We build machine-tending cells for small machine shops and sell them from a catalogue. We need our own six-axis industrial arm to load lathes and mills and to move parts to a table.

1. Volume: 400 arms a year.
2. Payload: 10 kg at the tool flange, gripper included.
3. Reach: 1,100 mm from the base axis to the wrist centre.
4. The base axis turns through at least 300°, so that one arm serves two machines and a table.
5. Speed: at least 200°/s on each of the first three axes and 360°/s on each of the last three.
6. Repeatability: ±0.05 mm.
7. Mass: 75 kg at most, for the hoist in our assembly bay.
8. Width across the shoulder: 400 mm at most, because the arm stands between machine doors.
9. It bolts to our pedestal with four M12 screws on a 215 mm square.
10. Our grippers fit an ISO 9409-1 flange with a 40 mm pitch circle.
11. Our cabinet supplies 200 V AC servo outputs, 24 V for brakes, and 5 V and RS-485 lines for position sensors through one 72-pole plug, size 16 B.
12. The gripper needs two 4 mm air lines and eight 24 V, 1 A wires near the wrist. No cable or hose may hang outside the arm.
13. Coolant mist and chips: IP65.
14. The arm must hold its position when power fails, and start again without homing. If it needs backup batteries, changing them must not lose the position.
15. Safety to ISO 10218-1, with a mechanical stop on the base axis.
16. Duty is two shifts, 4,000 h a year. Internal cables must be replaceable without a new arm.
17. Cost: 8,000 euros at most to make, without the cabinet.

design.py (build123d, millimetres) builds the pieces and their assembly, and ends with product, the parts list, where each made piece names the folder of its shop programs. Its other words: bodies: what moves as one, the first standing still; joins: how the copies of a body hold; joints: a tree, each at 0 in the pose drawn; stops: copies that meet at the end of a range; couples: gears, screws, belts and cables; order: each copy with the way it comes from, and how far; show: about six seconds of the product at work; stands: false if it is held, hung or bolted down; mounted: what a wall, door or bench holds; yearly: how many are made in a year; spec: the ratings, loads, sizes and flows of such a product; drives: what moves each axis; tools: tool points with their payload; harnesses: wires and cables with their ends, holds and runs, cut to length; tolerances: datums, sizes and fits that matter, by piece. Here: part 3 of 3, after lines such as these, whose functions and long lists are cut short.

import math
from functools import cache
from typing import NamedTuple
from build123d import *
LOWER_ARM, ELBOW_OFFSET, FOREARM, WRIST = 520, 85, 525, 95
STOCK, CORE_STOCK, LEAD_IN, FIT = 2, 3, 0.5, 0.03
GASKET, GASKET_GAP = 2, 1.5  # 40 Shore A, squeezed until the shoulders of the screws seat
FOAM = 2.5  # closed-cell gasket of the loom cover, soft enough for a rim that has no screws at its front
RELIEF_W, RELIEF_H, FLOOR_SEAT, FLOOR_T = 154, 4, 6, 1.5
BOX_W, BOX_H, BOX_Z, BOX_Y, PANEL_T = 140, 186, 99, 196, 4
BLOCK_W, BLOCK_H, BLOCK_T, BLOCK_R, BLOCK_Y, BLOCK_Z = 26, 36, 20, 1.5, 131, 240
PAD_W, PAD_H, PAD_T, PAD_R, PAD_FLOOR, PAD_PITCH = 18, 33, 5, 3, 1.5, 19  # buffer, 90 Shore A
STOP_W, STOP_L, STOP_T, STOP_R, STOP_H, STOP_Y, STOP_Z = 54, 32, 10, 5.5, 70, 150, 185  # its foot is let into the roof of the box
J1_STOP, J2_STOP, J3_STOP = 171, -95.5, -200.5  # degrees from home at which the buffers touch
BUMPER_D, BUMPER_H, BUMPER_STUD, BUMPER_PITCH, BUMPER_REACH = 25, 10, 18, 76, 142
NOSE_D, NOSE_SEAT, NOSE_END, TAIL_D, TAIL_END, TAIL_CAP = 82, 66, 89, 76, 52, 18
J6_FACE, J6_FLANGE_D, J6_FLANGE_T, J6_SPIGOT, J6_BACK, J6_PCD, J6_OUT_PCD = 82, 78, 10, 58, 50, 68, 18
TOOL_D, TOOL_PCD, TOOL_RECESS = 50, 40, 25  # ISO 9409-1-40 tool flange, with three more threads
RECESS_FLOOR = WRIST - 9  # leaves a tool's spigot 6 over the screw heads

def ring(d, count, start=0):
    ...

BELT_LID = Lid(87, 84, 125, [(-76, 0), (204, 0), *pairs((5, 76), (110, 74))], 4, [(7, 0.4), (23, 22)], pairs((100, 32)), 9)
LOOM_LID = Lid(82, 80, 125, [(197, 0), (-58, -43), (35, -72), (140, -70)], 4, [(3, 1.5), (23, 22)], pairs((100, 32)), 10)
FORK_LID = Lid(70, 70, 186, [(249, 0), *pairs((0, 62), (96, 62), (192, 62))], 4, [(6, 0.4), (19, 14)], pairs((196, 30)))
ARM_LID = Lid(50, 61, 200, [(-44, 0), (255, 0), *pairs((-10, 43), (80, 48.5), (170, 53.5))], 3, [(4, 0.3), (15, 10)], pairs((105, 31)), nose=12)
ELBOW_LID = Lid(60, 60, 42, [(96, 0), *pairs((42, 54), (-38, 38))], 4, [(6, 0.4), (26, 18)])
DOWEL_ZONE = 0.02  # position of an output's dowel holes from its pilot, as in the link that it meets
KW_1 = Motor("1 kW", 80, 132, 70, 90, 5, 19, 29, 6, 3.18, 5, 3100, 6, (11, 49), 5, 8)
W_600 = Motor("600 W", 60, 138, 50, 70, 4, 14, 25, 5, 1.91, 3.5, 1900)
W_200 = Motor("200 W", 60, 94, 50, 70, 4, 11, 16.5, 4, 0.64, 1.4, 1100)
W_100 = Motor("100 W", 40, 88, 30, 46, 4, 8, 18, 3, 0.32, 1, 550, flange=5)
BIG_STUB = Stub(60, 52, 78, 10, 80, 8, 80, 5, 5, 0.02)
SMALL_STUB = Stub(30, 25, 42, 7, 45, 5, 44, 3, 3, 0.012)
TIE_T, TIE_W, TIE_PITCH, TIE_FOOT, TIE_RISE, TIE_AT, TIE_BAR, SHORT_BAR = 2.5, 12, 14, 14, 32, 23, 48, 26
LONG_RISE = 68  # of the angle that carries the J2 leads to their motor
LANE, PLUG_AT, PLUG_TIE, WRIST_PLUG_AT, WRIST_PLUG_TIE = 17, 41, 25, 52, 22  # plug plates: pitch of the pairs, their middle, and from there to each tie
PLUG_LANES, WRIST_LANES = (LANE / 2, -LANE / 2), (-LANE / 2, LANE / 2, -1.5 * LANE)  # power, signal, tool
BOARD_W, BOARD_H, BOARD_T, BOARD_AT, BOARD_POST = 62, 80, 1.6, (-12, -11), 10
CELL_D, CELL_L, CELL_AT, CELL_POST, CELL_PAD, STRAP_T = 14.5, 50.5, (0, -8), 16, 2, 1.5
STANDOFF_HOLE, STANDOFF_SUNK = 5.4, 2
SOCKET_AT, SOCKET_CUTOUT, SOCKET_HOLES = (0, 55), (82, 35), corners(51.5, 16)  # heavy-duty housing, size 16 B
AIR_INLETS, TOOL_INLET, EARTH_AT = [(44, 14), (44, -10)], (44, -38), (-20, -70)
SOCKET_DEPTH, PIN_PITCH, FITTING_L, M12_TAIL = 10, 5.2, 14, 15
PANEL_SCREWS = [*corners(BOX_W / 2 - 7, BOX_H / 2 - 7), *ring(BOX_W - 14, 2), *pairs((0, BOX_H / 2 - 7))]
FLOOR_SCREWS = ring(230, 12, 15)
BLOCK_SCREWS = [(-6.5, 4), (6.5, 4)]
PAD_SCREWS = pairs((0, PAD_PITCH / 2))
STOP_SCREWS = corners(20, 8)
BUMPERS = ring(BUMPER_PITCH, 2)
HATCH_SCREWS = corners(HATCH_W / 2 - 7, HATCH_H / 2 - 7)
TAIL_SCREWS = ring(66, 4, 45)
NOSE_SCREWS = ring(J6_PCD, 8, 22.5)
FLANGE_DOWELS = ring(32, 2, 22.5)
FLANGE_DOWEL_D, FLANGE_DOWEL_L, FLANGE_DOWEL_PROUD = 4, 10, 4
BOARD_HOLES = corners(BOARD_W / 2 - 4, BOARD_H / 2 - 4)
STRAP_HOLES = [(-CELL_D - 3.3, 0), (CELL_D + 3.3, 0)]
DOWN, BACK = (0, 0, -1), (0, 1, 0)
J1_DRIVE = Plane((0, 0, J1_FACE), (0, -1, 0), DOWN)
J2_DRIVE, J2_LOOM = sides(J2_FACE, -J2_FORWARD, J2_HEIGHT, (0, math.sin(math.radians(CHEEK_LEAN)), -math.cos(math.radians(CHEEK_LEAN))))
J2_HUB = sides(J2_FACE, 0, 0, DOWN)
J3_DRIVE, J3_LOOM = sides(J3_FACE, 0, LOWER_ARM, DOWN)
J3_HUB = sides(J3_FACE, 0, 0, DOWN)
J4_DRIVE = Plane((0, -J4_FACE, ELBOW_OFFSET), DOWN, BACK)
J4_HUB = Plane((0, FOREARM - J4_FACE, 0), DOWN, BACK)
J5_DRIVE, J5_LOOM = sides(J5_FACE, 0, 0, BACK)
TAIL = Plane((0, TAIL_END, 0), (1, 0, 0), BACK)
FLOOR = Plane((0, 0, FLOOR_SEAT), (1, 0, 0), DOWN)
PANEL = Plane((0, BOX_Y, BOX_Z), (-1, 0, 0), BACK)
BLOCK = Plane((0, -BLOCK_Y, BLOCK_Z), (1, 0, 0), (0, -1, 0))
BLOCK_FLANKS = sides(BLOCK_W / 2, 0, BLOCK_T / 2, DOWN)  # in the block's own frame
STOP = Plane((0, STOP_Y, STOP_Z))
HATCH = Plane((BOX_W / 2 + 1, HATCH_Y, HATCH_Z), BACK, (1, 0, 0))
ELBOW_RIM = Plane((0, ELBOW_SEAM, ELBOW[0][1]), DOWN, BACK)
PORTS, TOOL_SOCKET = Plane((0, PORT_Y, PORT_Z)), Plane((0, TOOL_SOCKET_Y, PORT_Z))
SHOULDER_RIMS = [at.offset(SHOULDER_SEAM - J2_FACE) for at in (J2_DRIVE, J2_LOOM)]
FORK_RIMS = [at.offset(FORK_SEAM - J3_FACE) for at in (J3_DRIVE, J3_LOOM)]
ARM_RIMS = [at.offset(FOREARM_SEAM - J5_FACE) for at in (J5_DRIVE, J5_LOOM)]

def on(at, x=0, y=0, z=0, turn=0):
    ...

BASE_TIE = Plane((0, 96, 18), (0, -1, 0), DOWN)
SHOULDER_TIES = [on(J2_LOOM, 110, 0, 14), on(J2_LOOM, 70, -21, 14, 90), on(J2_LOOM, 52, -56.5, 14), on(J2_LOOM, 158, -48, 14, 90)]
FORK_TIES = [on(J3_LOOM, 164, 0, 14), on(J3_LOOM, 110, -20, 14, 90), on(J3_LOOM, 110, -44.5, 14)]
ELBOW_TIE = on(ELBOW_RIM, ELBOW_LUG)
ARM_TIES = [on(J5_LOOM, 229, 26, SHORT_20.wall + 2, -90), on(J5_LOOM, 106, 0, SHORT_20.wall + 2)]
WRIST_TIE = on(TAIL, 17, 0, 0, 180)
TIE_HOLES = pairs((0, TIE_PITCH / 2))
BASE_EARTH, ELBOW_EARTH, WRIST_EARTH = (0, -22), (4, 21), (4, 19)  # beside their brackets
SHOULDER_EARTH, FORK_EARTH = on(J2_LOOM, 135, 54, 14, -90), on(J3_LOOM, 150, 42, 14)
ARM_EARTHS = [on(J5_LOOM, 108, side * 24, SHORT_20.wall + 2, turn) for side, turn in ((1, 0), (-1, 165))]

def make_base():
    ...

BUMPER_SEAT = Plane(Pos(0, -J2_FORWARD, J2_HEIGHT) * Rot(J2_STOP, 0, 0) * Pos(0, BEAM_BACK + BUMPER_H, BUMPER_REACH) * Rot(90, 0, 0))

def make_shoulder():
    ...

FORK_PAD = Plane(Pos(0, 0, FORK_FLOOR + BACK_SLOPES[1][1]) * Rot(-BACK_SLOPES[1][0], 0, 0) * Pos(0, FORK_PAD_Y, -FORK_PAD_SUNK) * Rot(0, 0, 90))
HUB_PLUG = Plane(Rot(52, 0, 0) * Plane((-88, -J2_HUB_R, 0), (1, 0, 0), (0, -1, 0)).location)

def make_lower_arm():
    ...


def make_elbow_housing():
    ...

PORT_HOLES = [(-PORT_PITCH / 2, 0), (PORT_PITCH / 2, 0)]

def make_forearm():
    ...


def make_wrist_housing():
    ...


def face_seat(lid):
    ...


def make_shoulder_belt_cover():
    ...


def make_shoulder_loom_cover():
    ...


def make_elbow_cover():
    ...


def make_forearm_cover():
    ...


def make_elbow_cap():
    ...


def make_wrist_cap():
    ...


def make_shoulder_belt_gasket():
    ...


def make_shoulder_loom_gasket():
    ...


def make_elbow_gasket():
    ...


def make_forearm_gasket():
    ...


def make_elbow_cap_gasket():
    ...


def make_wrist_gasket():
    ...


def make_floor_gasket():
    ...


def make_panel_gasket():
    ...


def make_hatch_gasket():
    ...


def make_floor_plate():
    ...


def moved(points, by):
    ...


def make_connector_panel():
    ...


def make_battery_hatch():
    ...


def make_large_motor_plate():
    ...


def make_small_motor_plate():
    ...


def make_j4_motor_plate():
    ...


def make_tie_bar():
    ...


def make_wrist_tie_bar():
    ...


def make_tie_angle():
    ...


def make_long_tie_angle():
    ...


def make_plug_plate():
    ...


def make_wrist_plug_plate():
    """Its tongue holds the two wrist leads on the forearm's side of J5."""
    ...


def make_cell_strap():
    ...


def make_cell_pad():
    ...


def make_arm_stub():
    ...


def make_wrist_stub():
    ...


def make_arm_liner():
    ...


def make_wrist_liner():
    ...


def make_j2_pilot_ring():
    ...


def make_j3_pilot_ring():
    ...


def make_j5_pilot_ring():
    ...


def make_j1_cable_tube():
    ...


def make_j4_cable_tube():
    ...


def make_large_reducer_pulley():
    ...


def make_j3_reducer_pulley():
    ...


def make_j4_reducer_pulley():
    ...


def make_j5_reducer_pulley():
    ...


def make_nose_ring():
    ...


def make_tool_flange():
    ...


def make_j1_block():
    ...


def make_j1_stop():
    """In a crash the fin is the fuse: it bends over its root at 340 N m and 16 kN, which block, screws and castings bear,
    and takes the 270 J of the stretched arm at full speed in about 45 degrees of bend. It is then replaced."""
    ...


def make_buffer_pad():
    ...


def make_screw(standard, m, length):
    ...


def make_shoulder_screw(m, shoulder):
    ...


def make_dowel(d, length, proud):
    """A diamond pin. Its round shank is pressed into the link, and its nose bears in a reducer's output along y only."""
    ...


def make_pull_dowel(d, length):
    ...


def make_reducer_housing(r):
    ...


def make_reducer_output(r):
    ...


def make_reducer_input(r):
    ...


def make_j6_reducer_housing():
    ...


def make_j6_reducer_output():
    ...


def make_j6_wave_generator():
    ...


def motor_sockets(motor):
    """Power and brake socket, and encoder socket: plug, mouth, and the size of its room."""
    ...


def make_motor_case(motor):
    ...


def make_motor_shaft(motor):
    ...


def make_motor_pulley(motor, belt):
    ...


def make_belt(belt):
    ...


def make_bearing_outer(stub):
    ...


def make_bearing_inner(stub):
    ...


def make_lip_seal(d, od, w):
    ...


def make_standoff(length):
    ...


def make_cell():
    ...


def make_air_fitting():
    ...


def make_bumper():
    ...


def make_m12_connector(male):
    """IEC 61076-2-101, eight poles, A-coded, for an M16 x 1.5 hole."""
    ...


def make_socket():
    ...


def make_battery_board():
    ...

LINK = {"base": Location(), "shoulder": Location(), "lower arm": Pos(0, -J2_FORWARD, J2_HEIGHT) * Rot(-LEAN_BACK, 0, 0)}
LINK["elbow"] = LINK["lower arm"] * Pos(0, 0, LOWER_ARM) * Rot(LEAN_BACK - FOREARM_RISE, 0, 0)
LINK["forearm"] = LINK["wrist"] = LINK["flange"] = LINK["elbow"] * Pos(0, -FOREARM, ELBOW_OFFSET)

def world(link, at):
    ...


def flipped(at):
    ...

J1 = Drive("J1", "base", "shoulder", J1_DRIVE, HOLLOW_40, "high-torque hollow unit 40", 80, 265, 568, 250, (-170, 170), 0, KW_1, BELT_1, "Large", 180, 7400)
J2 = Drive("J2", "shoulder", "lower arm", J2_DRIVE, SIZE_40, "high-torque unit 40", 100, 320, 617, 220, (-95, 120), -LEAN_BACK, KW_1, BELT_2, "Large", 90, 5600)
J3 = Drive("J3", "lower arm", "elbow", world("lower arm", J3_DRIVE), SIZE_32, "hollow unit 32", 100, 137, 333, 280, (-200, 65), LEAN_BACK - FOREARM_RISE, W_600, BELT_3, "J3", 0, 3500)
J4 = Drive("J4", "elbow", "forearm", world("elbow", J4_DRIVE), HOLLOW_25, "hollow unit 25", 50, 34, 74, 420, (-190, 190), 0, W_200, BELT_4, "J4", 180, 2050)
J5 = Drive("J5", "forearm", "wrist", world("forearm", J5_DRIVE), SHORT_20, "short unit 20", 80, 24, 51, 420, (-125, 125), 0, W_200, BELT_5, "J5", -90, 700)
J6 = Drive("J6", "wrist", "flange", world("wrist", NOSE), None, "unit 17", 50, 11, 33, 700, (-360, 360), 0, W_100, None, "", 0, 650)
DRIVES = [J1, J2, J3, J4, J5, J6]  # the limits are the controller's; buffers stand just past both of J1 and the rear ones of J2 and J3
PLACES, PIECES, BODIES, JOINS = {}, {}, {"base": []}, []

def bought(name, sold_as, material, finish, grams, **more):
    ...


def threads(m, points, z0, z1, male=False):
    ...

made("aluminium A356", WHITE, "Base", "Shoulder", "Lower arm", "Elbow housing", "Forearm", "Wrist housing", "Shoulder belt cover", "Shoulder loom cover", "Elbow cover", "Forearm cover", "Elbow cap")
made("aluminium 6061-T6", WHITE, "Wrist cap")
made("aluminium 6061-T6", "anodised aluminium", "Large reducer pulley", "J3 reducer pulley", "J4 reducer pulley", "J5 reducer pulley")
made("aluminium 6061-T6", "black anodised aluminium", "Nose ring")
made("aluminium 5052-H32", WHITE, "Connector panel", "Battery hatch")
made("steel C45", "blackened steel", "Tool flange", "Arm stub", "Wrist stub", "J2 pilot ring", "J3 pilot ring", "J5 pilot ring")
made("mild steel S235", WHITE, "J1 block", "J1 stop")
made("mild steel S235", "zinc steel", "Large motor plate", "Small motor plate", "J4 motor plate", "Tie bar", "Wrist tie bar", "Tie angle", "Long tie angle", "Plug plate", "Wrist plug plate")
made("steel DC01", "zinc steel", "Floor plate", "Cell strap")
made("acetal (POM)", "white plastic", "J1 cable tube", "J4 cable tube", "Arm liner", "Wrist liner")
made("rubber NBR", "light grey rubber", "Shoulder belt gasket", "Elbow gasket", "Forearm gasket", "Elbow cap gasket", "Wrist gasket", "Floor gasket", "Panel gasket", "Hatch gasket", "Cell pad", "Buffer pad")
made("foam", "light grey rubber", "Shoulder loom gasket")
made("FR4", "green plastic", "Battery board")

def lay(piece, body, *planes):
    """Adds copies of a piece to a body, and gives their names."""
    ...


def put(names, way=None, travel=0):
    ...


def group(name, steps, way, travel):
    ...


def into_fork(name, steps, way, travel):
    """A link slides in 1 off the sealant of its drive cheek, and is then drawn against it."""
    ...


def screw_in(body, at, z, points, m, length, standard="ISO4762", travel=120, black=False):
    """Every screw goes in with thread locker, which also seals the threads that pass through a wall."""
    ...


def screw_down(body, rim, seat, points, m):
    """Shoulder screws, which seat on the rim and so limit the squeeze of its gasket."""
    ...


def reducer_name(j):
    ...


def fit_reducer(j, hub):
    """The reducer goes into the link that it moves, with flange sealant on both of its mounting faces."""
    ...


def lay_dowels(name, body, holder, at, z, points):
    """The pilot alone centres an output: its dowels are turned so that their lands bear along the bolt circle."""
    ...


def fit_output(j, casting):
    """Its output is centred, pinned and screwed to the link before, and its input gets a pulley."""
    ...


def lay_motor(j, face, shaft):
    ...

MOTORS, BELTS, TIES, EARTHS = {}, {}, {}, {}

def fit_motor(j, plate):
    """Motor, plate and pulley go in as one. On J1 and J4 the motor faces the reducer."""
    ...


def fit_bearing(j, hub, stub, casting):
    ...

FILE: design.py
def fit_stub(j, loom, stub, size):
    """The stub goes in before the output is fixed, and carries the link meanwhile."""
    loom, big = world(j.parent, loom), stub is BIG_STUB
    name, liner = lay(f"{size} stub", j.parent, loom), lay(f"{size} liner", j.parent, loom)
    JOINS.append([*liner, *name, "press"])
    screws = screw_in(j.parent, loom, j.reducer.wall + stub.flange, ring(stub.pcd, 4, 45), stub.m, 14 if big else 8, "ISO4762" if big else "ISO7380")
    return put(name, loom.z_dir, 90) + screws + put(liner, loom.z_dir, 90)


def fit_tie(name, piece, body, seat, length=8, inward=False):
    at = flipped(seat.offset(TIE_T)) if inward else seat
    TIES[name] = (lay(piece, body, at)[0], at)
    return put([TIES[name][0]], seat.z_dir, 120) + screw_in(body, seat, TIE_T, TIE_HOLES, 4, length, "ISO7380")


def fit_earth(name, body, seat, length=6):
    """An earth screw, over a ring terminal with a toothed face."""
    steps = screw_in(body, world(body, seat), 1, [(0, 0)], 4, length, "ISO7380")
    EARTHS[name] = (steps[0]["put"][0], world(body, seat))
    return steps


def fit_pad(body, seat, length):
    return put(lay("Buffer pad", body, seat), seat.z_dir, 30) + screw_in(body, seat, PAD_FLOOR, PAD_SCREWS, 3, length, "ISO7380", 60)

def fit_buffers():
    """The J1 block with a pad on each flank, and the two bumpers behind the lower arm."""
    bumper = bought("Bumper", f"rubber buffer {BUMPER_D} x {BUMPER_H} with stud M6 x {BUMPER_STUD}, 70 Shore A", "rubber", "light grey rubber", 15, threads=threads(6, [(0, 0)], 0, -BUMPER_STUD, True))
    block = put(lay("J1 block", "shoulder", BLOCK)) + [step for at in BLOCK_FLANKS for step in fit_pad("shoulder", Plane(BLOCK.location * at.location), 6)]
    return [
        *group("block", block, BLOCK.z_dir, 40),
        *screw_in("shoulder", BLOCK, BLOCK_T - 5.5, BLOCK_SCREWS, 5, 40),
        *put(lay(bumper, "shoulder", *(on(BUMPER_SEAT, *p) for p in BUMPERS)), BUMPER_SEAT.z_dir, 50),
    ]


def fit_cover(piece, seal, body, rim, screws, seat, m, thickness=GASKET):
    rim = world(body, rim)
    return [
        *put(lay(seal, body, rim.offset((GASKET_GAP - thickness) / 2)), rim.z_dir, 50),
        *put(lay(piece, body, rim.offset(GASKET_GAP)), rim.z_dir, 50),
        *screw_down(body, rim, seat, screws, m),
    ]


def fit_lid(piece, seal, body, rim, lid):
    """The face screws of the loom cover reach the shoulder; those of the others plug the threads for the user's brackets."""
    if lid is LOOM_LID:
        return fit_cover(piece, seal, body, rim, lid.screws, lid.seat, lid.m, FOAM) + screw_down(body, rim, face_seat(lid), lid.face_holes, lid.m)
    plugs = screw_in(body, world(body, rim), GASKET_GAP + face_seat(lid), lid.face_holes, 5, 6, "ISO7380") if lid.face_holes else []
    return fit_cover(piece, seal, body, rim, lid.screws, lid.seat, lid.m) + plugs


def fit_air(body, at, points):
    name = bought("Air fitting", "push-in bulkhead fitting M10 x 1 with sealing ring, 4 mm tube, 10 bar", "brass", "nickel", 12, threads=threads(10, [(0, 0)], 0, -10, True))
    return put(lay(name, body, *(on(at, x, y) for x, y in points)), at.z_dir, 50)


def fit_m12(name, contacts, body, at):
    sold_as = f"M12 panel connector, 8 {contacts}, A-coded, M16 x 1.5 with O-ring, 30 V 2 A"
    return put(lay(bought(name, sold_as, "brass", "nickel", 24, threads=threads(16, [(0, 0)], 0, -M12_TAIL, True)), body, at), at.z_dir, 50)


PANEL_OUT, PANEL_IN, HATCH_IN = PANEL.offset(GASKET_GAP + PANEL_T), flipped(PANEL.offset(GASKET_GAP)), flipped(HATCH.offset(GASKET_GAP))


def inside(face, point, z=0):
    """A place on the inner face of the connector panel or the hatch."""
    return on(face, point[0], -point[1], z)


CELLS = [Plane(inside(HATCH_IN, CELL_AT).location * Pos(side * CELL_D / 2, CELL_L / 2, CELL_POST - CELL_D / 2) * Rot(90, 0, 0)) for side in (-1, 1)]


def fit_posts(kind, plate, face, holes, sunk, height, way):
    length = sunk + height
    standoff = bought(f"Standoff M3x{length}", f"{kind} self-clinching standoff M3 x {length}", "steel", "zinc steel", length / 6, threads=threads(3, [(0, 0)], length, length - 6.5))
    posts = lay(standoff, "base", *(inside(face, p, -sunk) for p in holes))
    JOINS.extend([name, plate, "press"] for name in posts)  # clinched: the head sinks into the sheet
    return put(posts, way, 60)


def fit_plate(name, steps, rim, screws):
    seal = lay(f"{name.capitalize()} gasket", "base", rim.offset((GASKET_GAP - GASKET) / 2))
    return put(seal, rim.z_dir, 40) + group(name, steps, rim.z_dir, 60) + screw_down("base", rim, PANEL_T, screws, 4)


def fit_panel():
    socket = bought("Robot socket", "heavy-duty connector, bulkhead housing 16 B with flange gasket and 72 crimp contacts, 10 A 250 V", "aluminium", "light grey paint", 260)
    board = inside(PANEL_IN, BOARD_AT, BOARD_POST)
    steps = [
        *put(lay("Connector panel", "base", PANEL.offset(GASKET_GAP))),
        *fit_posts("blind", "Connector panel-1", PANEL_IN, moved(BOARD_HOLES, BOARD_AT), PANEL_T, BOARD_POST, BACK),
        *put(lay(socket, "base", on(PANEL_OUT, *SOCKET_AT)), BACK, 50),
        *screw_in("base", on(PANEL_OUT, *SOCKET_AT), 4, SOCKET_HOLES, 4, 8),
        *fit_air("base", PANEL_OUT, AIR_INLETS),
        *fit_m12("Tool inlet", "pins", "base", on(PANEL_OUT, *TOOL_INLET)),
        *fit_earth("panel", "base", inside(PANEL_IN, EARTH_AT), 5),
        *put(lay("Battery board", "base", board), board.z_dir, 40),
        *screw_in("base", board, BOARD_T, BOARD_HOLES, 3, 6, "ISO7380"),
    ]
    return fit_plate("panel", steps, PANEL, PANEL_SCREWS)


def fit_hatch():
    """The cells come out with the hatch, and their sockets lie just behind it."""
    seat = inside(HATCH_IN, CELL_AT)
    cell = bought("Encoder cell", "lithium cell ER14505, 3.6 V, with leads", "steel", "blue plastic", 19)
    JOINS.append(["Cell pad-1", "Battery hatch-1", "glue"])
    steps = [
        *put(lay("Battery hatch", "base", HATCH.offset(GASKET_GAP))),
        *fit_posts("concealed-head", "Battery hatch-1", HATCH_IN, moved(STRAP_HOLES, CELL_AT), STANDOFF_SUNK, CELL_POST, seat.z_dir),
        *put(lay("Cell pad", "base", seat), seat.z_dir, 40),
        *(step for at in CELLS for step in put(lay(cell, "base", at), seat.z_dir, 40)),
        *put(lay("Cell strap", "base", flipped(seat.offset(CELL_POST + STRAP_T))), seat.z_dir, 40),
        *screw_in("base", seat, CELL_POST + STRAP_T, STRAP_HOLES, 3, 6, "ISO7380"),
    ]
    return fit_plate("hatch", steps, HATCH, HATCH_SCREWS)


def fit_j6():
    at, face = J6.at, J6.at.offset(J6_BACK)
    housing = bought("J6 reducer housing", reducer_name(J6), "alloy steel", "blackened steel", 0.7 * J6.grams, threads=threads(4, ring(W_100.pcd, 4, 45), J6_BACK, J6_BACK + 8))
    output = bought("J6 reducer output", reducer_name(J6), "bearing steel", "bright steel", 0.2 * J6.grams, threads=threads(3, ring(J6_OUT_PCD, 6), J6_FACE, J6_FACE - 8))
    cam = bought("J6 wave generator", reducer_name(J6), "alloy steel", "bright steel", 0.1 * J6.grams)
    seal = bought("Lip seal 50", f"rotary shaft seal {TOOL_D} x {J6_SPIGOT} x 4, NBR", "rubber", "black rubber", 5)
    JOINS.append(["Lip seal 50-1", "Nose ring-1", "press"])
    dowel = bought("Dowel 4x10", f"hardened dowel pin, {FLANGE_DOWEL_D} m6 x {FLANGE_DOWEL_L}, diamond nose {FLANGE_DOWEL_D - FIT:g}", "steel", "ground steel", 0.8)
    unit = put(lay(housing, "wrist", at) + lay(output, "flange", at) + lay(cam, "J6 rotor", at))
    unit += group("J6 motor", lay_motor(J6, face, face), -at.z_dir, 50) + screw_in("wrist", flipped(face), 5, ring(W_100.pcd, 4, 45), 4, 12)
    unit += screw_in("J6 rotor", at, J6_FACE - 11.5, [(0, 0)], 3, 8)  # through the output: draws the wave generator onto the end of the shaft
    dowels = lay_dowels(dowel, "flange", "Tool flange-1", at, J6_FACE - FLANGE_DOWEL_PROUD, FLANGE_DOWELS)
    return [
        *group("J6 drive", unit, at.z_dir, 140),
        *group("pinned flange", put(lay("Tool flange", "flange", at)) + put(dowels, -at.z_dir, 30), at.z_dir, 30),
        *screw_in("flange", at, RECESS_FLOOR, ring(J6_OUT_PCD, 6), 3, 10, black=True),
        *put(lay("Nose ring", "wrist", at), at.z_dir, 40),
        *put(lay(seal, "wrist", flipped(at.offset(NOSE_END - 0.5))), at.z_dir, 30),
        *screw_in("wrist", at, NOSE_END - 3.5, NOSE_SCREWS, 3, 25, black=True),
    ]


def fit_wrist_cap():
    """Gasket, cap and screws come down into the slot of the forearm, and then forward."""
    steps, up = fit_cover("Wrist cap", "Wrist gasket", "wrist", TAIL, TAIL_SCREWS, ARM_LID.seat, 3), J6.at.y_dir * 120
    return [{"put": step["put"], "path": [list(J6.at.z_dir * -back), list(up)]} for step, back in zip(steps, (15, 13, 25))]


def link(piece, body):
    return put(lay(piece, body, Plane(LINK[body])))


UP_ARM, FORWARD = world("lower arm", Plane.XY).z_dir, J6.at.z_dir
ORDER = [
    *link("Base", "base"),
    *put(lay("J1 stop", "base", STOP), STOP.z_dir, 40),
    *screw_in("base", STOP, STOP_T, STOP_SCREWS, 6, 20),
    *group("shoulder", link("Shoulder", "shoulder") + fit_reducer(J1, J1_DRIVE) + fit_buffers(), (0, 0, 1), 120),
    *fit_output(J1, "Base-1"),
    *fit_motor(J1, "Large motor plate"),
    *fit_tie("base", "Tie bar", "base", BASE_TIE),
    *fit_earth("base", "base", on(BASE_TIE, *BASE_EARTH)),
    *into_fork("lower arm", link("Lower arm", "lower arm") + fit_reducer(J2, J2_HUB[0]) + fit_bearing(J2, J2_HUB[1], BIG_STUB, "Lower arm-1")
               + screw_in("lower arm", world("lower arm", HUB_PLUG), 0, [(0, 0)], 6, 8, "ISO7380") + fit_pad("lower arm", world("lower arm", FORK_PAD), 8), UP_ARM, 240),
    *fit_stub(J2, J2_LOOM, BIG_STUB, "Arm"),
    *fit_output(J2, "Shoulder-1"),
    *fit_motor(J2, "Large motor plate"),
    *fit_tie("shoulder", "Tie angle", "shoulder", SHOULDER_TIES[0], inward=True),
    *fit_tie("shoulder cheek", "Tie angle", "shoulder", SHOULDER_TIES[1]),
    *fit_tie("shoulder plugs", "Plug plate", "shoulder", SHOULDER_TIES[2]),
    *fit_tie("J2 leads", "Long tie angle", "shoulder", SHOULDER_TIES[3], inward=True),
    *fit_earth("shoulder", "shoulder", SHOULDER_EARTH),
    *into_fork("elbow", link("Elbow housing", "elbow") + fit_reducer(J3, J3_HUB[0]) + fit_bearing(J3, J3_HUB[1], BIG_STUB, "Elbow housing-1"), UP_ARM, 220),
    *fit_stub(J3, J3_LOOM, BIG_STUB, "Arm"),
    *fit_output(J3, "Lower arm-1"),
    *fit_motor(J3, "Small motor plate"),
    *fit_tie("fork", "Tie angle", "lower arm", world("lower arm", FORK_TIES[0]), inward=True),
    *fit_tie("fork cheek", "Tie angle", "lower arm", world("lower arm", FORK_TIES[1])),
    *fit_tie("fork plugs", "Plug plate", "lower arm", world("lower arm", FORK_TIES[2])),
    *fit_earth("lower arm", "lower arm", FORK_EARTH),
    *group("forearm", link("Forearm", "forearm") + fit_reducer(J4, J4_HUB) + fit_air("forearm", world("forearm", PORTS), PORT_HOLES)
           + fit_m12("Tool socket", "sockets", "forearm", world("forearm", TOOL_SOCKET)), FORWARD, 120),
    *fit_output(J4, "Elbow housing-1"),
    *fit_motor(J4, "J4 motor plate"),
    *fit_tie("elbow", "Tie angle", "elbow", world("elbow", ELBOW_TIE), inward=True),
    *fit_earth("elbow", "elbow", on(ELBOW_TIE, *ELBOW_EARTH)),
    *into_fork("wrist", link("Wrist housing", "wrist") + fit_reducer(J5, J5_DRIVE) + fit_bearing(J5, J5_LOOM, SMALL_STUB, "Wrist housing-1")
               + fit_tie("wrist", "Wrist tie bar", "wrist", world("wrist", WRIST_TIE)) + fit_earth("wrist", "wrist", on(WRIST_TIE, *WRIST_EARTH)), FORWARD, 160),
    *fit_stub(J5, J5_LOOM, SMALL_STUB, "Wrist"),
    *fit_output(J5, "Forearm-1"),
    *fit_earth("forearm", "forearm", ARM_EARTHS[0]),
    *fit_earth("forearm cheek", "forearm", ARM_EARTHS[1]),
    *fit_tie("forearm root", "Tie angle", "forearm", world("forearm", ARM_TIES[0]), inward=True),
    *fit_tie("forearm plugs", "Wrist plug plate", "forearm", world("forearm", ARM_TIES[1])),
]
# The arm loom goes in while forearm and wrist are still without their motors, and is tied with each axis at mid travel.
# The wrist leads are plugged and tied to their motor on the bench, and drawn through nose and stub ahead of it. The wrist is turned up for its tie and its cap.
LOOM_AFTER, PLUG_AFTER = ORDER[-1]["put"][0], "@J6 drive"
ORDER += [
    *fit_j6(),
    *fit_wrist_cap(),
    *fit_motor(J5, "Small motor plate"),
    *fit_panel(),
    *fit_hatch(),
    *fit_cover("Floor plate", "Floor gasket", "base", FLOOR, FLOOR_SCREWS, FLOOR_T, 4),
    *fit_lid("Shoulder belt cover", "Shoulder belt gasket", "shoulder", SHOULDER_RIMS[0], BELT_LID),
    *fit_lid("Shoulder loom cover", "Shoulder loom gasket", "shoulder", SHOULDER_RIMS[1], LOOM_LID),
    *(step for rim in FORK_RIMS for step in fit_lid("Elbow cover", "Elbow gasket", "lower arm", rim, FORK_LID)),
    *fit_lid("Elbow cap", "Elbow cap gasket", "elbow", ELBOW_RIM, ELBOW_LID),
    *(step for rim in ARM_RIMS for step in fit_lid("Forearm cover", "Forearm gasket", "forearm", rim, ARM_LID)),
]


def copies(piece, shape):
    return [place * shape for place in PLACES[piece]]


# ---------------------------------------------------------------- wiring
def spot(link, x, y, z):
    return list((LINK[link] * Pos(x, y, z)).position)


def points(link, *places):
    return [spot(link, *place) for place in places]


def in_cheek(link, side, x, y, z):
    return list(world(link, side).from_local_coords((x, y, z)))


def end(copy, by, at, **more):
    return {"on": copy, "by": by, "at": list(at.origin), "out": list(at.z_dir), "row": list(at.x_dir), **more}


def tie(name, place, along, **more):
    """A cable tie round the tongue of a bracket; place and way are in the bracket's frame."""
    copy, at = TIES[name]
    return {"tie": copy, "at": list(at.from_local_coords(place)), "along": list(getattr(at, along + "_dir")), **more}


def breakout(link, place, along):
    return {"at": spot(link, *place), "along": list(world(link, Plane(place, z_dir=along)).z_dir)}


def motor_wires(j):
    gauge = "AWG20" if j.motor.amps > 3 else "AWG24"
    phases = [(f"{j.name}_{core}", f"{gauge} {FLEX} {colour}", j.motor.amps * (core != "PE")) for core, colour in (("U", "red"), ("V", "white"), ("W", "black"), ("PE", "green-yellow"))]
    return phases + [(f"{j.name}_BRAKE{pole}", f"AWG26 {FLEX} {colour}", 0.4) for pole, colour in (("+", "yellow"), ("-", "blue"))]


def pin_to_pin(first, second, wires):
    return [[net, f"{first}.{pin}", f"{second}.{pin}", size, amps] for pin, (net, size, amps) in enumerate(wires, 1)]


def data_cores(j):
    """Net, pin, colour and amps of an encoder's RS-485 pair, and of the drain of its screen."""
    return [(f"SD{j.name[1]}P", 3, "blue", 0.02), (f"SD{j.name[1]}N", 4, "white", 0.02), ("SCREEN", 7, "green", 0)]


def encoder_cable(j, first, second):
    cores = [[net, str(pin), str(pin), colour, amps] for net, pin, colour, amps in data_cores(j)]
    return {"kind": "2x0.08 screened torsion cable, twisted pair with drain wire", "d": 3.5, "from": first, "to": second, "cores": cores}


def fine_pairs(first, second, cores):
    """Fine-stranded wires, twisted two by two."""
    return [[net, f"{first}.{pin}", f"{second}.{pin}", f"AWG28 {FLEX} {colour}", amps] for net, pin, colour, amps in cores]


def motor_ends(j, **more):
    (case, _), face = MOTORS[j.name]
    return {f"{j.name} {use}": end(case, plug, Plane(face.location * mouth.location), **more) for use, (plug, mouth, _) in zip(("motor", "encoder"), motor_sockets(j.motor))}


def earth_ends(*names, **more):
    return {f"{name} earth": end(screw, "ring M4", Plane(at.origin, at.z_dir, at.x_dir), **more) for name, (screw, at) in EARTHS.items() if name in names}


def m12_end(wall, piece):
    return end(wall, "M12 8", flipped(Plane(PLACES[piece][0]).offset(-M12_TAIL)), drawn=f"{piece}-1")


def braided(*via):
    return {"via": list(via), "cover": "braid"}


def sleeved(*via):
    return {"via": list(via), "cover": "sleeve"}


def inline(name, arm_side):
    """One half of a plug pair: the receptacle on the arm loom, or the plug housing with pins on a lead."""
    harness, plug, plate, x, y, _ = PLUG_PAIRS[name]
    copy, at = TIES[plate]
    mouth = at.from_local_coords((x, y, TIE_T + HOUSINGS[plug.split()[0]][0]))
    return end(copy, plug, Plane(mouth, at.y_dir, at.x_dir * plug_tie_at(name, arm_side)), mates=f"{harness if arm_side else 'Arm'}.{name}", after=PLUG_AFTER)


def plug_tie_at(name, arm_side):
    return PLUG_PAIRS[name][-1] * (1 if arm_side else -1)


def plug_tail(name):
    return abs(plug_tie_at(name, True)) - HOUSINGS[PLUG_PAIRS[name][1].split()[0]][1]


def plug_tie(name, arm_side):
    _, _, plate, x, y, _ = PLUG_PAIRS[name]
    return tie(plate, (x + plug_tie_at(name, arm_side), y, TIE_T + 3), "x", after=PLUG_AFTER)


def lead(name, after, ends, holds, runs, **wiring):
    """A harness that goes on from a plug pair."""
    return {"name": PLUG_PAIRS[name][0], "after": after, "ends": {name: inline(name, False), **ends}, "holds": {"plate": plug_tie(name, False), **holds},
            "runs": [[name, plug_tail(name), "plate"], *runs], **wiring}


def motor_leads(j, power_way, signal_way):
    """The sockets of J2 and J3 lie deep in their links: their leads are plugged on the bench, and go in with the motor."""
    (motor, motor_end), (encoder, encoder_end) = motor_ends(j).items()
    power, signal, case = f"{j.name} power", f"{j.name} signal", MOTORS[j.name][0][0]
    stations = {"window": TIE_AT, "motor": LONG_RISE - 11} if j is J2 else {}
    power_ties, signal_ties = ({name: tie("J2 leads", (TIE_FOOT + 2.4, y, z + y), "z", after=PLUG_AFTER) for name, z in stations.items()} for y in (-3, 3))
    return [
        lead(power, case, {motor: motor_end}, power_ties, [sleeved("plate", *power_way, motor)], wires=pin_to_pin(power, motor, motor_wires(j))),
        lead(signal, case, {encoder: encoder_end}, signal_ties, [sleeved("plate", *signal_way, encoder)],
             wires=fine_pairs(signal, encoder, ENCODER_SUPPLY), cables=[encoder_cable(j, signal, encoder)]),
    ]


def j5_ties(side):
    """The holds on both sides of J5: power lies above the J6 motor, the encoder's wires below it. The ties round the motor are of ETFE, for 150 C."""
    return {"cheek": tie("forearm plugs", (8 - TIE_BAR, -side * LANE / 2, TIE_T + 2.2), "x", after=PLUG_AFTER),
            "motor": {"tie": MOTORS["J6"][0][0], **breakout("wrist", (-15.5, 30 + 3 * side, side * 15.5), BACK)}}


def across_j5(side, length):
    return ["cheek", length, *points("wrist", (-62, 22, side * 5), (-46, -2, side * 4), (-28, 0, side * 8), (-19, 12, side * 18)), "motor"]


FLEX = "PTFE 600 V flex"
HOUSINGS = {"Mini-Fit": (5, 11), "Micro-Fit": (3.7, 8)}  # height of the middle over a plate, and length behind the mating face
ENCODER_SUPPLY = [("VBAT", 1, "brown", 0.001), ("GND", 2, "grey", 0.001), ("+5V", 5, "red", 0.08), ("GND", 6, "black", 0.08)]
# Latched wire-to-wire pairs, right under the loom covers; no two in one cheek are alike. Those of the forearm pass the J4 tube
PLUG_PAIRS = {  # lead, housings, plate, place on it, and from there to the tie of the arm loom
    "J2 power": ("J2 power lead", "Mini-Fit 2x3", "shoulder plugs", PLUG_AT, PLUG_LANES[0], -PLUG_TIE),
    "J2 signal": ("J2 signal lead", "Micro-Fit 2x4", "shoulder plugs", PLUG_AT, PLUG_LANES[1], -PLUG_TIE),
    "J3 power": ("J3 power lead", "Mini-Fit 2x3", "fork plugs", PLUG_AT, PLUG_LANES[0], -PLUG_TIE),
    "J3 signal": ("J3 signal lead", "Micro-Fit 2x4", "fork plugs", PLUG_AT, PLUG_LANES[1], -PLUG_TIE),
    "wrist power": ("Wrist", "Micro-Fit 2x3", "forearm plugs", WRIST_PLUG_AT, WRIST_LANES[0], WRIST_PLUG_TIE),
    "wrist signal": ("Wrist signal lead", "Micro-Fit 2x4", "forearm plugs", WRIST_PLUG_AT, WRIST_LANES[1], WRIST_PLUG_TIE),
    "tool": ("Tool lead", "Micro-Fit 2x5", "forearm plugs", WRIST_PLUG_AT, WRIST_LANES[2], WRIST_PLUG_TIE),
}
ENCODER_PLUGS = list(zip(DRIVES, ("J1 encoder", "J2 signal", "J3 signal", "J4 encoder", "J5 encoder", "wrist signal")))
BONDED = ["base", "shoulder", "lower arm", "elbow", "forearm"]
AIR_ENDS = [flipped(Plane(place).offset(-FITTING_L)) for place in PLACES["Air fitting"]]
TRUNK_NETS = ["+5V", "+5V", *(f"SD{k}{side}" for k in range(1, 7) for side in "PN"), "GND", "GND"]
TOOL_WIRES = [(f"TOOL{k}", f"AWG26 {FLEX} {colour}", 1) for k, colour in enumerate(("white", "brown", "green", "yellow", "grey", "pink", "blue", "red"), 1)]
ARM_LOOM = {
    "name": "Arm",
    "after": LOOM_AFTER,
    "ends": {
        "socket": end("Connector panel-1", "heavy-duty 72", flipped(on(PANEL_OUT, *SOCKET_AT, -SOCKET_DEPTH)), drawn="Robot socket-1"),
        "tool inlet": m12_end("Connector panel-1", "Tool inlet"),
        **earth_ends("panel", *BONDED),
        "trunk": {"board": "Battery board-1", "ref": "J7"},
        **{f"{j.name} board": {"board": "Battery board-1", "ref": j.name, "keyed": "numbered sleeves, in the order of the row"} for j in DRIVES},
        **motor_ends(J1),
        **motor_ends(J4),
        **motor_ends(J5, after="@J5 motor"),
        **{f"air {k}": end(f"Air fitting-{k}", "fitting", at) for k, at in enumerate(AIR_ENDS, 1)},
        **{name: inline(name, True) for name in PLUG_PAIRS},
    },
    "holds": {  # the loom is wrapped in cloth tape under each tie
        "fan": breakout("base", (10, 124, 88), (0.25, 1, 0)),
        "box": breakout("base", (2, 96, 88), (0.3, 1, 0)),
        "base": tie("base", (40, 0, -8.2), "x"),
        "shoulder": tie("shoulder", (TIE_FOOT + 7.8, 0, TIE_AT), "z"),
        "shoulder cheek": tie("shoulder cheek", (TIE_FOOT + 7.8, 0, TIE_AT), "y"),
        "fork": tie("fork", (TIE_FOOT + 7.2, 0, TIE_AT), "z"),
        "fork cheek": tie("fork cheek", (TIE_FOOT + 7.2, 0, TIE_AT), "y"),
        "elbow": tie("elbow", (TIE_FOOT + 6.4, 0, TIE_AT), "z"),
        "forearm root": tie("forearm root", (TIE_FOOT + 5.8, 0, TIE_AT), "y"),
        **{f"{name} tie": plug_tie(name, True) for name in PLUG_PAIRS},
    },
    "runs": [
        ["socket", 180, *points("base", (-12, 135, 152), (-18, 115, 120), (-16, 130, 92)), "trunk"],
        ["socket", 195, *points("base", (-22, 165, 140), (-24, 165, 50)), "panel earth"],
        braided("socket", 125, spot("base", 6, 142, 125), "box"),
        *([f"{j.name} board", length, "fan"] for j, length in zip(DRIVES, (60, 56, 54, 54, 56, 60))),
        ["fan", 29, "box"],
        ["air 3", 115, spot("base", -15, 145, 102), "box"],
        ["air 4", 110, spot("base", -15, 145, 86), "box"],
        sleeved("tool inlet", 115, spot("base", -15, 145, 70), "box"),
        braided("box", 220, *points("base", (-20, 58, 92), (-58, 54, 84), (-50, 88, 62), (-10, 84, 44)), "base"),  # a loop that lets the panel come 120 off
        sleeved("base", 90, "J1 motor"),
        sleeved("base", 100, "J1 encoder"),
        ["base", 90, spot("base", 14, 34, 19), "base earth"],
        # Through every joint wires, cables and hoses lie loose and greased, so that each twists by itself, and follow the axis as far as the link allows
        ["base", 430, *points("base", (0, 6, 62), (0, 0, 150), (-6, 0, 260), (-24, 0, 312), (-55, 0, 342)), "shoulder"],
        ["shoulder", 60, "shoulder earth"],
        braided("shoulder", 95, spot("shoulder", -143, -12, 362), "shoulder cheek"),
        sleeved("shoulder cheek", 80, in_cheek("shoulder", J2_LOOM, 46, -24, 30), "J2 power tie"),
        sleeved("shoulder cheek", 105, in_cheek("shoulder", J2_LOOM, 38, -32, 32), "J2 signal tie"),
        ["shoulder cheek", 605, *points("lower arm", (-120, 0, 0), (-60, 0, -4), (-5, 0, 0), (30, 0, 42), (20, 0, 130), (-28, 0, 265), (-58, 0, 322)), "fork"],
        ["fork", 65, "lower arm earth"],
        braided("fork", 110, spot("lower arm", -126, 0, 364), "fork cheek"),
        sleeved("fork cheek", 80, in_cheek("lower arm", J3_LOOM, 90, -18, 32), "J3 power tie"),
        sleeved("fork cheek", 105, in_cheek("lower arm", J3_LOOM, 82, -26, 30), "J3 signal tie"),
        ["fork cheek", 445, *points("elbow", (-100, 0, 0), (-50, 0, -12), (-5, 2, -20), (27, 32, -16), (22, 70, 16), (8, 92, 66)), "elbow"],
        ["elbow", 68, spot("elbow", -10, 82, 92), "elbow earth"],
        sleeved("elbow", 75, spot("elbow", -12, 32, 92), "J4 motor"),
        sleeved("elbow", 80, spot("elbow", 12, 32, 90), "J4 encoder"),
        ["elbow", 395, *points("elbow", (0, -45, 85), (0, -190, 85)), "forearm root"],
        ["forearm root", 80, "air 1"],
        ["forearm root", 100, "air 2"],
        sleeved("forearm root", 80, spot("forearm", -30, 195, -42), "J5 motor"),
        sleeved("forearm root", 115, *points("forearm", (-20, 200, -30), (-16, 175, -46)), "J5 encoder"),
        ["forearm root", 120, spot("forearm", -52, 185, -24), "forearm earth"],
        *(sleeved("forearm root", length, f"{name} tie") for name, length in (("wrist power", 64), ("wrist signal", 58), ("tool", 74))),
        *([f"{name} tie", plug_tail(name), name] for name in PLUG_PAIRS),
    ],
    "wires": [
        *([net, f"socket.{6 * k + pin}", f"{plug}.{pin}", size, amps]
          for k, plug in enumerate(("J1 motor", "J2 power", "J3 power", "J4 motor", "J5 motor", "wrist power")) for pin, (net, size, amps) in enumerate(motor_wires(DRIVES[k]), 1)),
        ["PE", "socket.37", "panel earth.1", f"AWG16 {FLEX} green-yellow"],
        ["PE", "socket.38", "base earth.1", f"AWG16 {FLEX} green-yellow"],
        # The ring terminals have a barrel for two wires, so that a loose screw doesn't break the chain
        *(["PE", f"{first} earth.1", f"{second} earth.1", f"AWG16 {FLEX} green-yellow"] for first, second in zip(BONDED, BONDED[1:])),
        *pin_to_pin("tool inlet", "tool", TOOL_WIRES),
        *(wire for j, plug in ENCODER_PLUGS for wire in fine_pairs(f"{j.name} board", plug, ENCODER_SUPPLY)),
    ],
    "cables": [
        {"kind": "16x0.14 screened cable, twisted pairs with drain wire", "d": 6, "from": "socket", "to": "trunk",
         "cores": [[net, str(55 + pin), str(pin), {"V": "red", "D": "black", "P": "blue", "N": "white"}[net[-1]], 0.02 if net[0] == "S" else 0.25] for pin, net in enumerate(TRUNK_NETS, 1)]
         + [["SCREEN", "72", "17", "green", 0]]},
        *(encoder_cable(j, f"{j.name} board", plug) for j, plug in ENCODER_PLUGS),
        *({"kind": "PU hose 4 mm, blue", "d": 4, "from": f"air {k + 2}", "to": f"air {k}"} for k in (1, 2)),
    ],
}
# Only fine single wires cross J5: the jacket of the data pair ends in the forearm, and its drain wire goes on with the pair
WRIST_LEADS = [
    lead("wrist power", MOTORS["J6"][0][0],
         {**earth_ends("forearm cheek", "wrist", after=LOOM_AFTER), "J6 motor": motor_ends(J6)["J6 motor"]},
         {**j5_ties(1), "wrist": tie("wrist", (SHORT_BAR - 8, 0, TIE_T + 2.2), "x", after=PLUG_AFTER)},
         [sleeved("plate", 73, "cheek"), ["forearm cheek earth", 37, "cheek"], across_j5(1, 140),
          sleeved("motor", 39, spot("wrist", -15, 50, 8), "wrist"),
          ["wrist", 40, spot("wrist", 10, 60, 10), "J6 motor"],
          ["wrist", 60, *points("wrist", (12, 63, 6), (-2, 63, 14), (-8, 57, 19)), "wrist earth"]],
         wires=[*pin_to_pin("wrist power", "J6 motor", motor_wires(J6)), ["PE", "forearm cheek earth.1", "wrist earth.1", f"AWG20 {FLEX} green-yellow"]]),
    lead("wrist signal", MOTORS["J6"][0][0],
         {"jacket": {"by": "strip", "body": "forearm", **breakout("forearm", (-57.5, 82, -LANE / 2), BACK)}, "J6 encoder": motor_ends(J6)["J6 encoder"]},
         j5_ties(-1),
         [["plate", 55, "jacket", 17, "cheek"], across_j5(-1, 150), sleeved("motor", 50, spot("wrist", -11, 55, -15), "J6 encoder")],
         wires=fine_pairs("wrist signal", "J6 encoder", ENCODER_SUPPLY) + fine_pairs("jacket", "J6 encoder", data_cores(J6)),
         cables=[encoder_cable(J6, "wrist signal", "jacket")]),
]
MOTOR_LEADS = [
    *motor_leads(J2, [70, in_cheek("shoulder", J2_LOOM, 148, -36, 24), "window", 35, "motor", 97, spot("shoulder", -15, 54, 329)],
                 [100, in_cheek("shoulder", J2_LOOM, 152, -50, 27), "window", 34, "motor", 96, spot("shoulder", -22, 58, 312)]),
    *motor_leads(J3, [100, in_cheek("lower arm", J3_LOOM, 204, -26, 8)], [135, in_cheek("lower arm", J3_LOOM, 212, -32, 16), in_cheek("lower arm", J3_LOOM, 210, 6, -18)]),
]
TOOL_LEAD = lead("tool", "Tool socket-1", {"socket": m12_end("Forearm-1", "Tool socket")}, {},
                 [sleeved("plate", 95, *points("forearm", (-50, 125, 24), (-36, 132, 32), (-12, 150, 36)), "socket")], wires=pin_to_pin("tool", "socket", TOOL_WIRES))
CELL_LEADS = [{
    "name": f"Cell {k}",
    "after": "Cell strap-1",
    "ends": {"cell": end(f"Encoder cell-{k}", "lead", cell.offset(CELL_L), pitch=2), "board": {"board": "Battery board-1", "ref": f"BT{k}", "keyed": "either cell fits either socket", "after": "Hatch gasket-1"}},
    "runs": [{"via": ["cell", 140, *points("base", (48, cell.origin.Y - 8, 126), (40, 135, 100)), "board"], "cover": "twisted"}],
    "wires": [[f"CELL{k}", "cell.1", "board.1", "AWG26 red", 0.001], ["GND", "cell.2", "board.2", "AWG26 black", 0.001]],
} for k, cell in enumerate(CELLS, 1)]

# Drivers on 230 V mains, brake outputs and the stop circuit are in the controller's cabinet. Through the robot socket come:
#   200 V three-phase from one driver each: J1, J2 5 A and J3 3.5 A on AWG20; J4, J5 1.4 A and J6 1 A on AWG24 (at peak torque 10, 7, 3 and 3 A)
#   24 V 0.4 A from one brake output each, on AWG26; the brakes hold without it
#   5 V 0.5 A and six RS-485 pairs to the battery board, and from there a screened pair and two supply pairs to each encoder; the screens join the panel on the board
#   protective earth to the panel, to each motor, and on AWG16 from link to link (AWG20 to the wrist): 0.05 ohm at the wrist
# Two lithium cells give the encoders' turn counters 3.6 V, 0.2 mA through a diode each and 100 ohms.
# Two air hoses and eight wires for the user's tool (24 V, 1 A each) run from the panel to the forearm.
HARNESSES = [ARM_LOOM, *WRIST_LEADS, *MOTOR_LEADS, TOOL_LEAD, *CELL_LEADS]

if __name__ == "__main__":
    assembly = Compound(children=[
        *copies("Base", make_base()),  # Base
        *copies("Shoulder", make_shoulder()),  # Shoulder
        *copies("J1 cable tube", make_j1_cable_tube()),  # J1 cable tube
        *copies("J1 block", make_j1_block()),  # J1 block
        *copies("J1 stop", make_j1_stop()),  # J1 stop

        *copies("Buffer pad", make_buffer_pad()),  # Buffer pad
        *copies("Large reducer pulley", make_large_reducer_pulley()),  # Large reducer pulley
        *copies("Large motor plate", make_large_motor_plate()),  # Large motor plate
        *copies("Tie bar", make_tie_bar()),  # Tie bar
        *copies("Lower arm", make_lower_arm()),  # Lower arm
        *copies("Arm stub", make_arm_stub()),  # Arm stub
        *copies("Arm liner", make_arm_liner()),  # Arm liner
        *copies("J2 pilot ring", make_j2_pilot_ring()),  # J2 pilot ring
        *copies("Tie angle", make_tie_angle()),  # Tie angle
        *copies("Long tie angle", make_long_tie_angle()),  # Long tie angle
        *copies("Plug plate", make_plug_plate()),  # Plug plate
        *copies("Wrist plug plate", make_wrist_plug_plate()),  # Wrist plug plate
        *copies("Elbow housing", make_elbow_housing()),  # Elbow housing
        *copies("J3 pilot ring", make_j3_pilot_ring()),  # J3 pilot ring
        *copies("J3 reducer pulley", make_j3_reducer_pulley()),  # J3 reducer pulley
        *copies("Small motor plate", make_small_motor_plate()),  # Small motor plate
        *copies("Forearm", make_forearm()),  # Forearm
        *copies("J4 cable tube", make_j4_cable_tube()),  # J4 cable tube
        *copies("J4 reducer pulley", make_j4_reducer_pulley()),  # J4 reducer pulley
        *copies("J4 motor plate", make_j4_motor_plate()),  # J4 motor plate
        *copies("Wrist housing", make_wrist_housing()),  # Wrist housing
        *copies("Tool flange", make_tool_flange()),  # Tool flange
        *copies("Nose ring", make_nose_ring()),  # Nose ring
        *copies("Wrist gasket", make_wrist_gasket()),  # Wrist gasket
        *copies("Wrist cap", make_wrist_cap()),  # Wrist cap
        *copies("J5 reducer pulley", make_j5_reducer_pulley()),  # J5 reducer pulley
        *copies("Wrist stub", make_wrist_stub()),  # Wrist stub
        *copies("Wrist liner", make_wrist_liner()),  # Wrist liner
        *copies("J5 pilot ring", make_j5_pilot_ring()),  # J5 pilot ring
        *copies("Wrist tie bar", make_wrist_tie_bar()),  # Wrist tie bar
        *copies("Connector panel", make_connector_panel()),  # Connector panel
        *copies("Battery board", make_battery_board()),  # Battery board
        *copies("Battery hatch", make_battery_hatch()),  # Battery hatch
        *copies("Hatch gasket", make_hatch_gasket()),  # Hatch gasket
        *copies("Cell pad", make_cell_pad()),  # Cell pad
        *copies("Cell strap", make_cell_strap()),  # Cell strap
        *copies("Panel gasket", make_panel_gasket()),  # Panel gasket
        *copies("Floor gasket", make_floor_gasket()),  # Floor gasket
        *copies("Floor plate", make_floor_plate()),  # Floor plate
        *copies("Shoulder belt gasket", make_shoulder_belt_gasket()),  # Shoulder belt gasket
        *copies("Shoulder belt cover", make_shoulder_belt_cover()),  # Shoulder belt cover
        *copies("Shoulder loom gasket", make_shoulder_loom_gasket()),  # Shoulder loom gasket
        *copies("Shoulder loom cover", make_shoulder_loom_cover()),  # Shoulder loom cover
        *copies("Elbow gasket", make_elbow_gasket()),  # Elbow gasket
        *copies("Elbow cover", make_elbow_cover()),  # Elbow cover
        *copies("Elbow cap gasket", make_elbow_cap_gasket()),  # Elbow cap gasket
        *copies("Elbow cap", make_elbow_cap()),  # Elbow cap
        *copies("Forearm gasket", make_forearm_gasket()),  # Forearm gasket
        *copies("Forearm cover", make_forearm_cover()),  # Forearm cover
        *copies("J1 reducer housing", make_reducer_housing(J1.reducer)),  # J1 reducer housing
        *copies("J1 reducer output", make_reducer_output(J1.reducer)),  # J1 reducer output
        *copies("J1 reducer input", make_reducer_input(J1.reducer)),  # J1 reducer input
        *copies("Pull dowel 6x24", make_pull_dowel(6, 24)),  # Pull dowel 6x24
        *copies("Pull dowel 6x20", make_pull_dowel(6, 20)),  # Pull dowel 6x20
        *copies("Motor pulley 5M 32T", make_motor_pulley(J1.motor, J1.belt)),  # Motor pulley 5M 32T
        *copies("J1 belt", make_belt(J1.belt)),  # J1 belt
        *copies("Servo 1 kW case", make_motor_case(KW_1)),  # Servo 1 kW case
        *copies("Servo 1 kW shaft", make_motor_shaft(KW_1)),  # Servo 1 kW shaft
        *copies("J2 reducer housing", make_reducer_housing(J2.reducer)),  # J2 reducer housing
        *copies("J2 reducer output", make_reducer_output(J2.reducer)),  # J2 reducer output
        *copies("J2 reducer input", make_reducer_input(J2.reducer)),  # J2 reducer input
        *copies("Bearing 60 outer ring", make_bearing_outer(BIG_STUB)),  # Bearing 60 outer ring
        *copies("Bearing 60 inner ring", make_bearing_inner(BIG_STUB)),  # Bearing 60 inner ring
        *copies("Lip seal 60", make_lip_seal(BIG_STUB.d, BIG_STUB.seal_d, BIG_STUB.seal_w)),  # Lip seal 60
        *copies("J2 belt", make_belt(J2.belt)),  # J2 belt
        *copies("J3 reducer housing", make_reducer_housing(J3.reducer)),  # J3 reducer housing
        *copies("J3 reducer output", make_reducer_output(J3.reducer)),  # J3 reducer output
        *copies("J3 reducer input", make_reducer_input(J3.reducer)),  # J3 reducer input
        *copies("Pull dowel 5x20", make_pull_dowel(5, 20)),  # Pull dowel 5x20
        *copies("Motor pulley 5M 30T", make_motor_pulley(J3.motor, J3.belt)),  # Motor pulley 5M 30T
        *copies("J3 belt", make_belt(J3.belt)),  # J3 belt
        *copies("Servo 600 W case", make_motor_case(W_600)),  # Servo 600 W case
        *copies("Servo 600 W shaft", make_motor_shaft(W_600)),  # Servo 600 W shaft
        *copies("J4 reducer housing", make_reducer_housing(J4.reducer)),  # J4 reducer housing
        *copies("J4 reducer output", make_reducer_output(J4.reducer)),  # J4 reducer output
        *copies("J4 reducer input", make_reducer_input(J4.reducer)),  # J4 reducer input
        *copies("Air fitting", make_air_fitting()),  # Air fitting
        *copies("Pull dowel 4x28", make_pull_dowel(4, 28)),  # Pull dowel 4x28
        *copies("J4 belt", make_belt(J4.belt)),  # J4 belt
        *copies("Servo 200 W case", make_motor_case(W_200)),  # Servo 200 W case
        *copies("Servo 200 W shaft", make_motor_shaft(W_200)),  # Servo 200 W shaft
        *copies("J5 reducer housing", make_reducer_housing(J5.reducer)),  # J5 reducer housing
        *copies("J5 reducer output", make_reducer_output(J5.reducer)),  # J5 reducer output
        *copies("J5 reducer input", make_reducer_input(J5.reducer)),  # J5 reducer input
        *copies("Bearing 30 outer ring", make_bearing_outer(SMALL_STUB)),  # Bearing 30 outer ring
        *copies("Bearing 30 inner ring", make_bearing_inner(SMALL_STUB)),  # Bearing 30 inner ring
        *copies("Lip seal 30", make_lip_seal(SMALL_STUB.d, SMALL_STUB.seal_d, SMALL_STUB.seal_w)),  # Lip seal 30
        *copies("J6 reducer housing", make_j6_reducer_housing()),  # J6 reducer housing
        *copies("J6 reducer output", make_j6_reducer_output()),  # J6 reducer output
        *copies("J6 wave generator", make_j6_wave_generator()),  # J6 wave generator
        *copies("Servo 100 W case", make_motor_case(W_100)),  # Servo 100 W case
        *copies("Servo 100 W shaft", make_motor_shaft(W_100)),  # Servo 100 W shaft
        *copies("Lip seal 50", make_lip_seal(TOOL_D, J6_SPIGOT, 4)),  # Lip seal 50
        *copies("Shoulder screw M3x5", make_shoulder_screw(3, 5)),  # Shoulder screw M3x5
        *copies("Pull dowel 4x12", make_pull_dowel(4, 12)),  # Pull dowel 4x12
        *copies("Motor pulley 3M 32T", make_motor_pulley(J5.motor, J5.belt)),  # Motor pulley 3M 32T
        *copies("J5 belt", make_belt(J5.belt)),  # J5 belt
        *copies("Robot socket", make_socket()),  # Robot socket
        *copies("Tool inlet", make_m12_connector(True)),  # Tool inlet
        *copies("Tool socket", make_m12_connector(False)),  # Tool socket
        *copies("Bumper", make_bumper()),  # Bumper
        *copies("Standoff M3x14", make_standoff(14)),  # Standoff M3x14
        *copies("Standoff M3x18", make_standoff(18)),  # Standoff M3x18
        *copies("Encoder cell", make_cell()),  # Encoder cell
        *copies("Shoulder screw M4x5.5", make_shoulder_screw(4, 5.5)),  # Shoulder screw M4x5.5
        *copies("Shoulder screw M4x3", make_shoulder_screw(4, 3)),  # Shoulder screw M4x3
        *copies("Shoulder screw M4x5", make_shoulder_screw(4, 5)),  # Shoulder screw M4x5
        *copies("Shoulder screw M4x24", make_shoulder_screw(4, 24)),  # Shoulder screw M4x24
        *copies("Button screw M4x10", make_screw("ISO7380", 4, 10)),  # Button screw M4x10
        *copies("Cap screw M6x25", make_screw("ISO4762", 6, 25)),  # Cap screw M6x25
        *copies("Cap screw M6x20", make_screw("ISO4762", 6, 20)),  # Cap screw M6x20
        *copies("Cap screw M4x45", make_screw("ISO4762", 4, 45)),  # Cap screw M4x45
        *copies("Cap screw M5x14", make_screw("ISO4762", 5, 14)),  # Cap screw M5x14
        *copies("Set screw M4x6", make_screw("ISO4026", 4, 6)),  # Set screw M4x6
        *copies("Button screw M4x8", make_screw("ISO7380", 4, 8)),  # Button screw M4x8
        *copies("Button screw M4x6", make_screw("ISO7380", 4, 6)),  # Button screw M4x6
        *copies("Button screw M6x8", make_screw("ISO7380", 6, 8)),  # Button screw M6x8
        *copies("Cap screw M5x20", make_screw("ISO4762", 5, 20)),  # Cap screw M5x20
        *copies("Cap screw M4x40", make_screw("ISO4762", 4, 40)),  # Cap screw M4x40
        *copies("Cap screw M4x10", make_screw("ISO4762", 4, 10)),  # Cap screw M4x10
        *copies("Cap screw M4x12", make_screw("ISO4762", 4, 12)),  # Cap screw M4x12
        *copies("Cap screw M4x16", make_screw("ISO4762", 4, 16)),  # Cap screw M4x16
        *copies("Cap screw M3x20", make_screw("ISO4762", 3, 20)),  # Cap screw M3x20
        *copies("Cap screw M3x12", make_screw("ISO4762", 3, 12)),  # Cap screw M3x12
        *copies("Dowel 4x10", make_dowel(FLANGE_DOWEL_D, FLANGE_DOWEL_L, FLANGE_DOWEL_PROUD)),  # Dowel 4x10
        *copies("Black screw M3x10", make_screw("ISO4762", 3, 10)),  # Black screw M3x10
        *copies("Black screw M3x25", make_screw("ISO4762", 3, 25)),  # Black screw M3x25
        *copies("Cap screw M3x25", make_screw("ISO4762", 3, 25)),  # Cap screw M3x25
        *copies("Button screw M3x8", make_screw("ISO7380", 3, 8)),  # Button screw M3x8
        *copies("Cap screw M4x8", make_screw("ISO4762", 4, 8)),  # Cap screw M4x8
        *copies("Button screw M4x5", make_screw("ISO7380", 4, 5)),  # Button screw M4x5
        *copies("Button screw M3x6", make_screw("ISO7380", 3, 6)),  # Button screw M3x6
        *copies("Button screw M4x14", make_screw("ISO7380", 4, 14)),  # Button screw M4x14
        *copies("Button screw M5x6", make_screw("ISO7380", 5, 6)),  # Button screw M5x6
        *copies("Cap screw M3x8", make_screw("ISO4762", 3, 8)),  # Cap screw M3x8
        *copies("Cap screw M4x30", make_screw("ISO4762", 4, 30)),  # Cap screw M4x30
        *copies("Cap screw M5x40", make_screw("ISO4762", 5, 40)),  # Cap screw M5x40
    ])


# ---------------------------------------------------------------- axes as the controller sees them
def hinge(name, parent, body, at, **more):
    return {"name": name, "type": "hinge", "on": parent, "moves": body, "at": list(at.origin), "axis": list(at.z_dir), **more}


JOINTS, COUPLES = [], []
for j in DRIVES:
    axis, rotor, shaft = flipped(j.at) if j is J1 else j.at, f"{j.name} rotor", f"{j.name} input"
    JOINTS.append(hinge(j.name, j.parent, j.child, axis.offset(J6_FACE * (j is J6)), range=[limit - j.pose for limit in j.limits]))
    if j.belt:
        pulley, band = BELTS[j.name]
        JOINTS += [hinge(shaft, j.parent, shaft, axis), hinge(rotor, j.parent, rotor, Plane(MOTORS[j.name][1].origin, z_dir=axis.z_dir))]
        COUPLES += [
            {"follows": shaft, "drive": j.name, "ratio": j.ratio + 1, "between": [f"{j.name} reducer input-1", f"{j.name} reducer housing-1"], "unit": True},
            {"follows": rotor, "drive": shaft, "between": [pulley, BODIES[shaft][1]], "belt": band},
        ]
    else:
        JOINTS.append(hinge(rotor, j.parent, rotor, axis.offset(J6_BACK)))
        COUPLES.append({"follows": rotor, "drive": j.name, "ratio": -j.ratio, "between": ["J6 wave generator-1", "J6 reducer output-1"], "unit": True})


def true_holes(at, z, pilot, dowels):
    """The pilot and the dowel holes that meet a reducer's output."""
    return {"features": [{"at": [round(v, 3) for v in on(at, x, y, z).origin], "position": DOWEL_ZONE} for x, y in [(pilot / 2, 0), *dowels]]}


TOLERANCES = {"Tool flange": true_holes(Plane.XY, J6_FACE, 10 - FIT, FLANGE_DOWELS)}
for j, casting, at in zip(DRIVES, ("Base", "Shoulder", "Lower arm", "Elbow housing", "Forearm"), (J1_DRIVE, J2_DRIVE, J3_DRIVE, J4_DRIVE, J5_DRIVE)):
    TOLERANCES[casting] = true_holes(at, j.reducer.wall / 2, j.reducer.passage, j.reducer.dowels)

TOOL_POINT = list(J6.at.offset(WRIST).origin)
product = {
    "name": "Six-axis industrial robot, 10 kg, 1100 mm",
    "yearly": 400,
    "pieces": PIECES,
    "bodies": BODIES,
    "joins": JOINS,
    "joints": JOINTS,
    "stops": [
        *({"joint": "J1", "at": side * J1_STOP, "between": [f"Buffer pad-{k}", "J1 stop-1"]} for k, side in ((1, 1), (2, -1))),
        {"joint": "J2", "at": J2_STOP - J2.pose, "between": ["Lower arm-1", "Bumper-1"]},
        {"joint": "J3", "at": J3_STOP - J3.pose, "between": ["Elbow housing-1", "Buffer pad-3"]},
    ],
    "couples": COUPLES,
    "drives": [{"joint": j.name, "by": MOTORS[j.name][0], "rated": j.rated, "peak": j.peak, "speed": j.speed, "brake": True} for j in DRIVES],
    "tools": [{"on": "Tool flange-1", "at": TOOL_POINT, "payload_kg": 10}],
    "tolerances": TOLERANCES,
    "harnesses": HARNESSES,
    "order": ORDER,
    "show": [
        {"move": {"J1": -60, "J2": 60, "J3": 15, "J4": 0, "J5": 31.5, "J6": 0}, "seconds": 1.4},
        {"move": {"J1": -60, "J2": 30, "J3": -5, "J4": 0, "J5": 81.5, "J6": 0}, "seconds": 0.7},
        {"move": {"J1": 10, "J2": 15, "J3": -25, "J4": 120, "J5": -60, "J6": -180}, "seconds": 1.2},
        {"move": {"J1": 75, "J2": 60, "J3": 15, "J4": 0, "J5": 31.5, "J6": 200}, "seconds": 1.5},
        {"move": {"J1": 0, "J2": 0, "J3": 0, "J4": 0, "J5": 0, "J6": 0}, "seconds": 1.4},
    ],
    "stands": False,  # bolted down with four M12
    "mounted": ["Base-1"],
    "spec": {"grams": 65000, "volts": 200, "mates": [["Tool flange-1", f"PCD {TOOL_PCD}"]]},
}
